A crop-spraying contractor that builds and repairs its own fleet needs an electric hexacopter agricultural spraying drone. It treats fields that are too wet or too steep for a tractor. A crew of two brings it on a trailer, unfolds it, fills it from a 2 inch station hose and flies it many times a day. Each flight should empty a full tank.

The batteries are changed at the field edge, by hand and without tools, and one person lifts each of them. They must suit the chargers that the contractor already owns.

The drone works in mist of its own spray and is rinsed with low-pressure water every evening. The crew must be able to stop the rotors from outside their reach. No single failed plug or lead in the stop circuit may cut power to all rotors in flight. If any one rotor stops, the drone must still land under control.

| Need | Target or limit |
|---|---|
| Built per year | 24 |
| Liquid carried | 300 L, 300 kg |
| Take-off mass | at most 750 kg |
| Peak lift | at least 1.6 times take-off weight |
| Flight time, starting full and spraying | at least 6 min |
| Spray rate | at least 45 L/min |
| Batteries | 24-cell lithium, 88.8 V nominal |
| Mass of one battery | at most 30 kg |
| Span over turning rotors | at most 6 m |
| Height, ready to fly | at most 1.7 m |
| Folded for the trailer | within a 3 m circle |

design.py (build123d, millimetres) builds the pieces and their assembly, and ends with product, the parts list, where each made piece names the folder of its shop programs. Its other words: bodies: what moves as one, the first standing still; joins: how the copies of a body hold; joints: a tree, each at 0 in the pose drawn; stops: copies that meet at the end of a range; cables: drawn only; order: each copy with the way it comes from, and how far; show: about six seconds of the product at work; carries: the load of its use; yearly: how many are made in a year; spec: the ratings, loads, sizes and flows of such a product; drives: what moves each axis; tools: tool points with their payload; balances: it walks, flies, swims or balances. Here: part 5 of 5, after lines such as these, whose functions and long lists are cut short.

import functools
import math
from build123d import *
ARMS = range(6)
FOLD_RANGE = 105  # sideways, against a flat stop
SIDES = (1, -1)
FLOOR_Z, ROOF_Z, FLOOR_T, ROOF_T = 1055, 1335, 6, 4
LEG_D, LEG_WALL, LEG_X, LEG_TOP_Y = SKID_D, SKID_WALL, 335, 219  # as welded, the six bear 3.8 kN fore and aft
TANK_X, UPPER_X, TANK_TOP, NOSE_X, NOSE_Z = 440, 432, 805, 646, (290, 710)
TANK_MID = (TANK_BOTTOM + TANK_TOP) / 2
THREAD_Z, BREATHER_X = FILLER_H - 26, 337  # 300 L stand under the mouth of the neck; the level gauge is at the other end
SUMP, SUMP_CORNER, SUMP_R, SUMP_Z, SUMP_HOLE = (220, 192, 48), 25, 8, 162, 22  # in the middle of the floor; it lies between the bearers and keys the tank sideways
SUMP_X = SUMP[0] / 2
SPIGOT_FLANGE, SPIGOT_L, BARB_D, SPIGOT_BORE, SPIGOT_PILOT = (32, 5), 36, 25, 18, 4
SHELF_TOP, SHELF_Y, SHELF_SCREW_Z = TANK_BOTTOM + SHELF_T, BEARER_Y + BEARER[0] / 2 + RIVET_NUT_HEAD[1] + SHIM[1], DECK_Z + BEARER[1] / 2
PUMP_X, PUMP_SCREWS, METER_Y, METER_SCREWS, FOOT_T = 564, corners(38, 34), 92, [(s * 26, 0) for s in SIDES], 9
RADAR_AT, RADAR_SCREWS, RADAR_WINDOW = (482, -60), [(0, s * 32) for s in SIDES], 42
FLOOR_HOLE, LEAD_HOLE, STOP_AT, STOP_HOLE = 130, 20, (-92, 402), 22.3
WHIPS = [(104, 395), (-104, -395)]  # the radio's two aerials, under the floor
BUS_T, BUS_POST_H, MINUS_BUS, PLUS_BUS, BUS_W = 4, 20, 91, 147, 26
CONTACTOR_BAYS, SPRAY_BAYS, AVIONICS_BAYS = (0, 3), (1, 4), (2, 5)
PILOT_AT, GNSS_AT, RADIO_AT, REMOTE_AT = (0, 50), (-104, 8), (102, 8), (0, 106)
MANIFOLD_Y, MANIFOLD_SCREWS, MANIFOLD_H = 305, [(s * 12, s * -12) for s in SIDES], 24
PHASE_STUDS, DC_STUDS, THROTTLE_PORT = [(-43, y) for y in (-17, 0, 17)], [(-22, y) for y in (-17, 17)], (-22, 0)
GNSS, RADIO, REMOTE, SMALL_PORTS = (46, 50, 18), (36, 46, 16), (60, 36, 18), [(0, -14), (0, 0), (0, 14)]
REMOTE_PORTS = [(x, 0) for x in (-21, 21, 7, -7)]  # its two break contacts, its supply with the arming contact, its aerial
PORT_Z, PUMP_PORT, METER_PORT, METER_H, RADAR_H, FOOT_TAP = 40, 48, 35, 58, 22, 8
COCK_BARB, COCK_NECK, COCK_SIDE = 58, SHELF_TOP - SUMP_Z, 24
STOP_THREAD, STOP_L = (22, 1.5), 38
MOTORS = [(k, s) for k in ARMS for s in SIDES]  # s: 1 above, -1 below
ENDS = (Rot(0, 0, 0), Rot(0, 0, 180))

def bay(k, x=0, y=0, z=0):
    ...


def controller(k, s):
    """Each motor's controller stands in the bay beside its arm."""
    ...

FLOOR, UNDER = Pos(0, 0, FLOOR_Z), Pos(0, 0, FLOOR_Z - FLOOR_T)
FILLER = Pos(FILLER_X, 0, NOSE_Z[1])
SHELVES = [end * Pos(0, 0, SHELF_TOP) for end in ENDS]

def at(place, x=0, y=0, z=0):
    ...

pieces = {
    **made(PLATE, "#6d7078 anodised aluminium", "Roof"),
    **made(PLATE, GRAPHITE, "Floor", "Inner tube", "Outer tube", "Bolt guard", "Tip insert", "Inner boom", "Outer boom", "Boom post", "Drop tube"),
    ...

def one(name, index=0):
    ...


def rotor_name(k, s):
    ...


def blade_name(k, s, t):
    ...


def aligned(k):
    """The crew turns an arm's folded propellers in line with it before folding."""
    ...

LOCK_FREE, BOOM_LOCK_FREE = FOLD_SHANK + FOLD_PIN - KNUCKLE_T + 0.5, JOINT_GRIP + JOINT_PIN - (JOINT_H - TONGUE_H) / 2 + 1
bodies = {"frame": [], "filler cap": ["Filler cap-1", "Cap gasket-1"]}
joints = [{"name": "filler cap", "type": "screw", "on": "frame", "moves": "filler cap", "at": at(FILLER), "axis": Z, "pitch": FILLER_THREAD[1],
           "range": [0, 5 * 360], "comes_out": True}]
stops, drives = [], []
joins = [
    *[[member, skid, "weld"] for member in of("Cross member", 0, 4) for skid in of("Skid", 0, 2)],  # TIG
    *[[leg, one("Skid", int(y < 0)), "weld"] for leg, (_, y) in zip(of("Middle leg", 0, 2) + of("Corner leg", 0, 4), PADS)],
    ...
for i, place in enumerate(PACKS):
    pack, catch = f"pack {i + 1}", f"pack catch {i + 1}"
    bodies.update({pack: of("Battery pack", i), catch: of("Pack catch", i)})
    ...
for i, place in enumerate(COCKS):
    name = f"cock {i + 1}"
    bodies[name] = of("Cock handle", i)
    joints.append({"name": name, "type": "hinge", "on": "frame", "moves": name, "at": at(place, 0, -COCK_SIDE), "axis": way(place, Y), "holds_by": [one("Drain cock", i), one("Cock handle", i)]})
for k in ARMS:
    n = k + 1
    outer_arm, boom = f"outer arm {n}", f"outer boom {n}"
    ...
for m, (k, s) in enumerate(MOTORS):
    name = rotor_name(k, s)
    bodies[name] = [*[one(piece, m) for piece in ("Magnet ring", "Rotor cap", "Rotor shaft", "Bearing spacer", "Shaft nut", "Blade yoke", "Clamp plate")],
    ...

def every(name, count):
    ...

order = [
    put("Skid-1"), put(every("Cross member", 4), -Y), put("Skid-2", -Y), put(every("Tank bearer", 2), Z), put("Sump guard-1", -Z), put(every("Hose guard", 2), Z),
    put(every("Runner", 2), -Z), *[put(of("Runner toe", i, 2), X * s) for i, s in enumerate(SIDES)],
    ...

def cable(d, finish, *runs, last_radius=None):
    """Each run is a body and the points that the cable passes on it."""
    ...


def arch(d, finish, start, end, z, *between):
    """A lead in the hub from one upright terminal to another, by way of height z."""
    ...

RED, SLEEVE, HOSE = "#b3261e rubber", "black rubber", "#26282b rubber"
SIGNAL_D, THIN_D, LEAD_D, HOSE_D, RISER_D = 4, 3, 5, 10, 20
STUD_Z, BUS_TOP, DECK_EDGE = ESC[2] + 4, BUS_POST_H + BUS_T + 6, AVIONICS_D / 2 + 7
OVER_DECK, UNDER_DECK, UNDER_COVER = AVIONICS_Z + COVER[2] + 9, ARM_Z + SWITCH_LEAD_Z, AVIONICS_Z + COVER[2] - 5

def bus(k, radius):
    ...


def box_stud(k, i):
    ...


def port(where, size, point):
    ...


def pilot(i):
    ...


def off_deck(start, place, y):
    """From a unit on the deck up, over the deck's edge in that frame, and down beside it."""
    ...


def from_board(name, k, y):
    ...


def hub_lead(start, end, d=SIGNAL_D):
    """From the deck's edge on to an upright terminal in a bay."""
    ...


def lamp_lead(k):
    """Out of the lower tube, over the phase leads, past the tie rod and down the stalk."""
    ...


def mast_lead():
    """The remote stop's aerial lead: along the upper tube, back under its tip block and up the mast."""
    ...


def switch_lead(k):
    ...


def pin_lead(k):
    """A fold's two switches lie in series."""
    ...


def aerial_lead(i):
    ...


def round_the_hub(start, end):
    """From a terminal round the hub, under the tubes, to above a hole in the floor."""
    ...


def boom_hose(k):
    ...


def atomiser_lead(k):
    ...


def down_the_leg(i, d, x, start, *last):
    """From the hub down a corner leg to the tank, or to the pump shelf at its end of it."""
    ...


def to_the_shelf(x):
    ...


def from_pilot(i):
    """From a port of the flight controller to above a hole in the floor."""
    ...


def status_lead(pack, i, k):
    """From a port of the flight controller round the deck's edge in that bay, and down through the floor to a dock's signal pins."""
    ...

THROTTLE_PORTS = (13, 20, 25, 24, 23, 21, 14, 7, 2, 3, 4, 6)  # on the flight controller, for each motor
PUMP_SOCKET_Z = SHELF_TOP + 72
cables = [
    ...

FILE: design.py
    *[arch(LEAD_D, RED, box_stud((k + 1) % 6, 2), box_stud(k, 1), FLOOR_Z + 118) for k in AVIONICS_BAYS],
    *[arch(LEAD_D, SLEEVE, bus(k, MINUS_BUS), box_stud(k, 1 + (k in AVIONICS_BAYS)), FLOOR_Z + 70) for k in SPRAY_BAYS + AVIONICS_BAYS],
    *[hub_lead(from_board(f"feed {i + 1}", k, 10), box_stud(k, 0)) for i, k in enumerate(AVIONICS_BAYS)],
    *[hub_lead(from_board(f"coil {2 - i}", k, 0), box_stud(k, 4)) for i, k in enumerate(CONTACTOR_BAYS)],
    *[hub_lead(from_board(f"stop {i + 1}", 2, y), at(UNDER, STOP_AT[0] - 5 * s, STOP_AT[1], STOP_L)) for i, (s, y) in enumerate(zip(SIDES, (-4, -44)))],
    *[cable(SIGNAL_D, SLEEVE, ("frame", *from_board(name, k, y), *off_deck(port(REMOTE_AT, REMOTE, point), bay(k), y)[2::-1]))
      for point, (name, k, y) in zip(REMOTE_PORTS, (("remote 1", 2, -56), ("remote 2", 1, 48), ("arming", 1, 66)))],
    *[status_lead(pack, i, k) for pack, (i, k) in enumerate(((26, 1), (22, 2), (1, 4), (5, 5)))],
    *[hub_lead(off_deck(pilot(i), bay(k), 12), box_stud(k, 5)) for i, k in zip((19, 8), CONTACTOR_BAYS)],
    *[hub_lead(off_deck(pilot(i), bay(k), -12), box_stud(k, 3)) for i, k in zip((16, 11), AVIONICS_BAYS)],
    *[hub_lead(off_deck(pilot(i), bay(k), -12), box_stud(k, 3)) for i, k in zip((18, 9), SPRAY_BAYS)],
    *[hub_lead(off_deck(pilot(i), bay(k + (s > 0)), -24 * s), at(controller(k, s), *THROTTLE_PORT, STUD_Z)) for i, (k, s) in zip(THROTTLE_PORTS, MOTORS)],
    arch(SIGNAL_D, RED, pilot(10), port(GNSS_AT, GNSS, SMALL_PORTS[1]), OVER_DECK + 6),
    arch(SIGNAL_D, RED, pilot(17), port(RADIO_AT, RADIO, SMALL_PORTS[1]), OVER_DECK + 6),
    *[aerial_lead(i) for i in (0, 1)],
    *[hub_lead(off_deck(port(RADIO_AT, RADIO, SMALL_PORTS[i]), bay(k), 40), at(UNDER, *whip, 16), THIN_D) for whip, i, k in zip(WHIPS, (2, 0), (1, 4))],
    mast_lead(),
    *[lead(k) for k in ARMS for lead in (lamp_lead, switch_lead, pin_lead, atomiser_lead, boom_hose)],
    *[down_the_leg(i, LEAD_D, -4, lambda hole: round_the_hub(box_stud(k, 0), hole), *to_the_shelf(-4), (PUMP_X - 24, 180, PUMP_SOCKET_Z), (PUMP_X - 24, 26, PUMP_SOCKET_Z))
      for i, k in enumerate(SPRAY_BAYS)],
    *[cable(THIN_D, SLEEVE, ("frame", *[at(end, PUMP_X, *p) for p in ((METER_Y, SHELF_TOP + METER_H), (METER_Y, PUMP_SOCKET_Z), (26, PUMP_SOCKET_Z))])) for end in ENDS],
    down_the_leg(0, SIGNAL_D, 3, from_pilot(27), *to_the_shelf(3), (*RADAR_AT, 260), (*RADAR_AT, SHELF_TOP + RADAR_H)),
    down_the_leg(1, SIGNAL_D, 3, from_pilot(0), *[(x, y, TANK_TOP + 7) for x, y in ((375, 285), (BREATHER_X + 25, 200), (BREATHER_X, 60), (BREATHER_X, SPIGOT_FLANGE[0] / 2))]),
    *[cable(32, HOSE, ("frame", at(end, SUMP_X + SPIGOT_L, 0, SUMP_Z), at(end, PUMP_X - COCK_BARB, 0, SUMP_Z))) for end in ENDS],
    *[cable(RISER_D, HOSE, ("frame", at(shelf, PUMP_X, PUMP_PORT, PORT_Z), at(shelf, PUMP_X, METER_Y - METER_PORT, PORT_Z))) for shelf in SHELVES],
    *[cable(RISER_D, HOSE, ("frame", *[at(end, *p) for p in (*[(x, y, SHELF_TOP + PORT_Z) for x, y in ((PUMP_X, METER_Y + METER_PORT), (PUMP_X, 285), (LEG_X - 32, 345))],
                                                             (LEG_X - 32, 270, 900), (0, MANIFOLD_Y, 900), (0, MANIFOLD_Y, FLOOR_Z - FLOOR_T - MANIFOLD_H - 18))])) for end in ENDS],
]

locks = {f"{name} lock {k + 1}": out for k in ARMS for name, out in (("upper", LOCK_FREE), ("lower", LOCK_FREE), ("boom", BOOM_LOCK_FREE))}
folds = [f"{name} fold {k + 1}" for k in ARMS for name in ("arm", "boom")]
show = [
    {"move": {**locks, **{name: angle for k in ARMS for name, angle in aligned(k).items()}}, "seconds": 0.5},
    {"move": dict.fromkeys(folds, FOLD_RANGE), "seconds": 1.2},
    {"move": dict.fromkeys(folds, 0), "seconds": 1.2},
    {"move": {**dict.fromkeys(locks, 0), **{blade_name(k, s, t): 90 for k, s in MOTORS for t in SIDES}}, "seconds": 0.9},
    {"move": {**{rotor_name(k, s): 1080 for k, s in MOTORS}, **{f"atomiser {k + 1}": 2160 for k in ARMS}}, "seconds": 2.6, "steady": True},
]

product = {
    "name": "Six-arm coaxial spraying drone, 300 L",
    "yearly": 24,
    "pieces": pieces,
    "bodies": bodies,
    "joins": joins,
    "joints": joints,
    "stops": stops,
    "drives": drives,
    "tools": [{"on": "Tank-1", "at": [0, 0, TANK_MID], "payload_kg": 300}],
    "balances": True,
    "carries": [{"on": every("Tank bearer", 2), "newtons": 3000}],
    "cables": cables,
    "order": order,
    "show": show,
    "spec": {
        "grams": 300000,  # an estimate: dry, with its packs
        "volts": 88.8,
        "loads": [{"on": one("Rotor cap", m), "newtons": thrust, "way": [0, 0, 1]} for m, thrust in enumerate((1115, 825))],  # one pair at 2450 rpm
        # From each spigot the liquid goes on through hoses, which stand among the cables: cock, pump, flow meter, manifold, three atomisers
        "flows": [{"of": "water", "bar": 0, "in": at(FILLER, z=-130), "out": at(end, SUMP_X + SPIGOT_L - 2, 0, SUMP_Z), "bore": 16} for end in ENDS],
    },
}
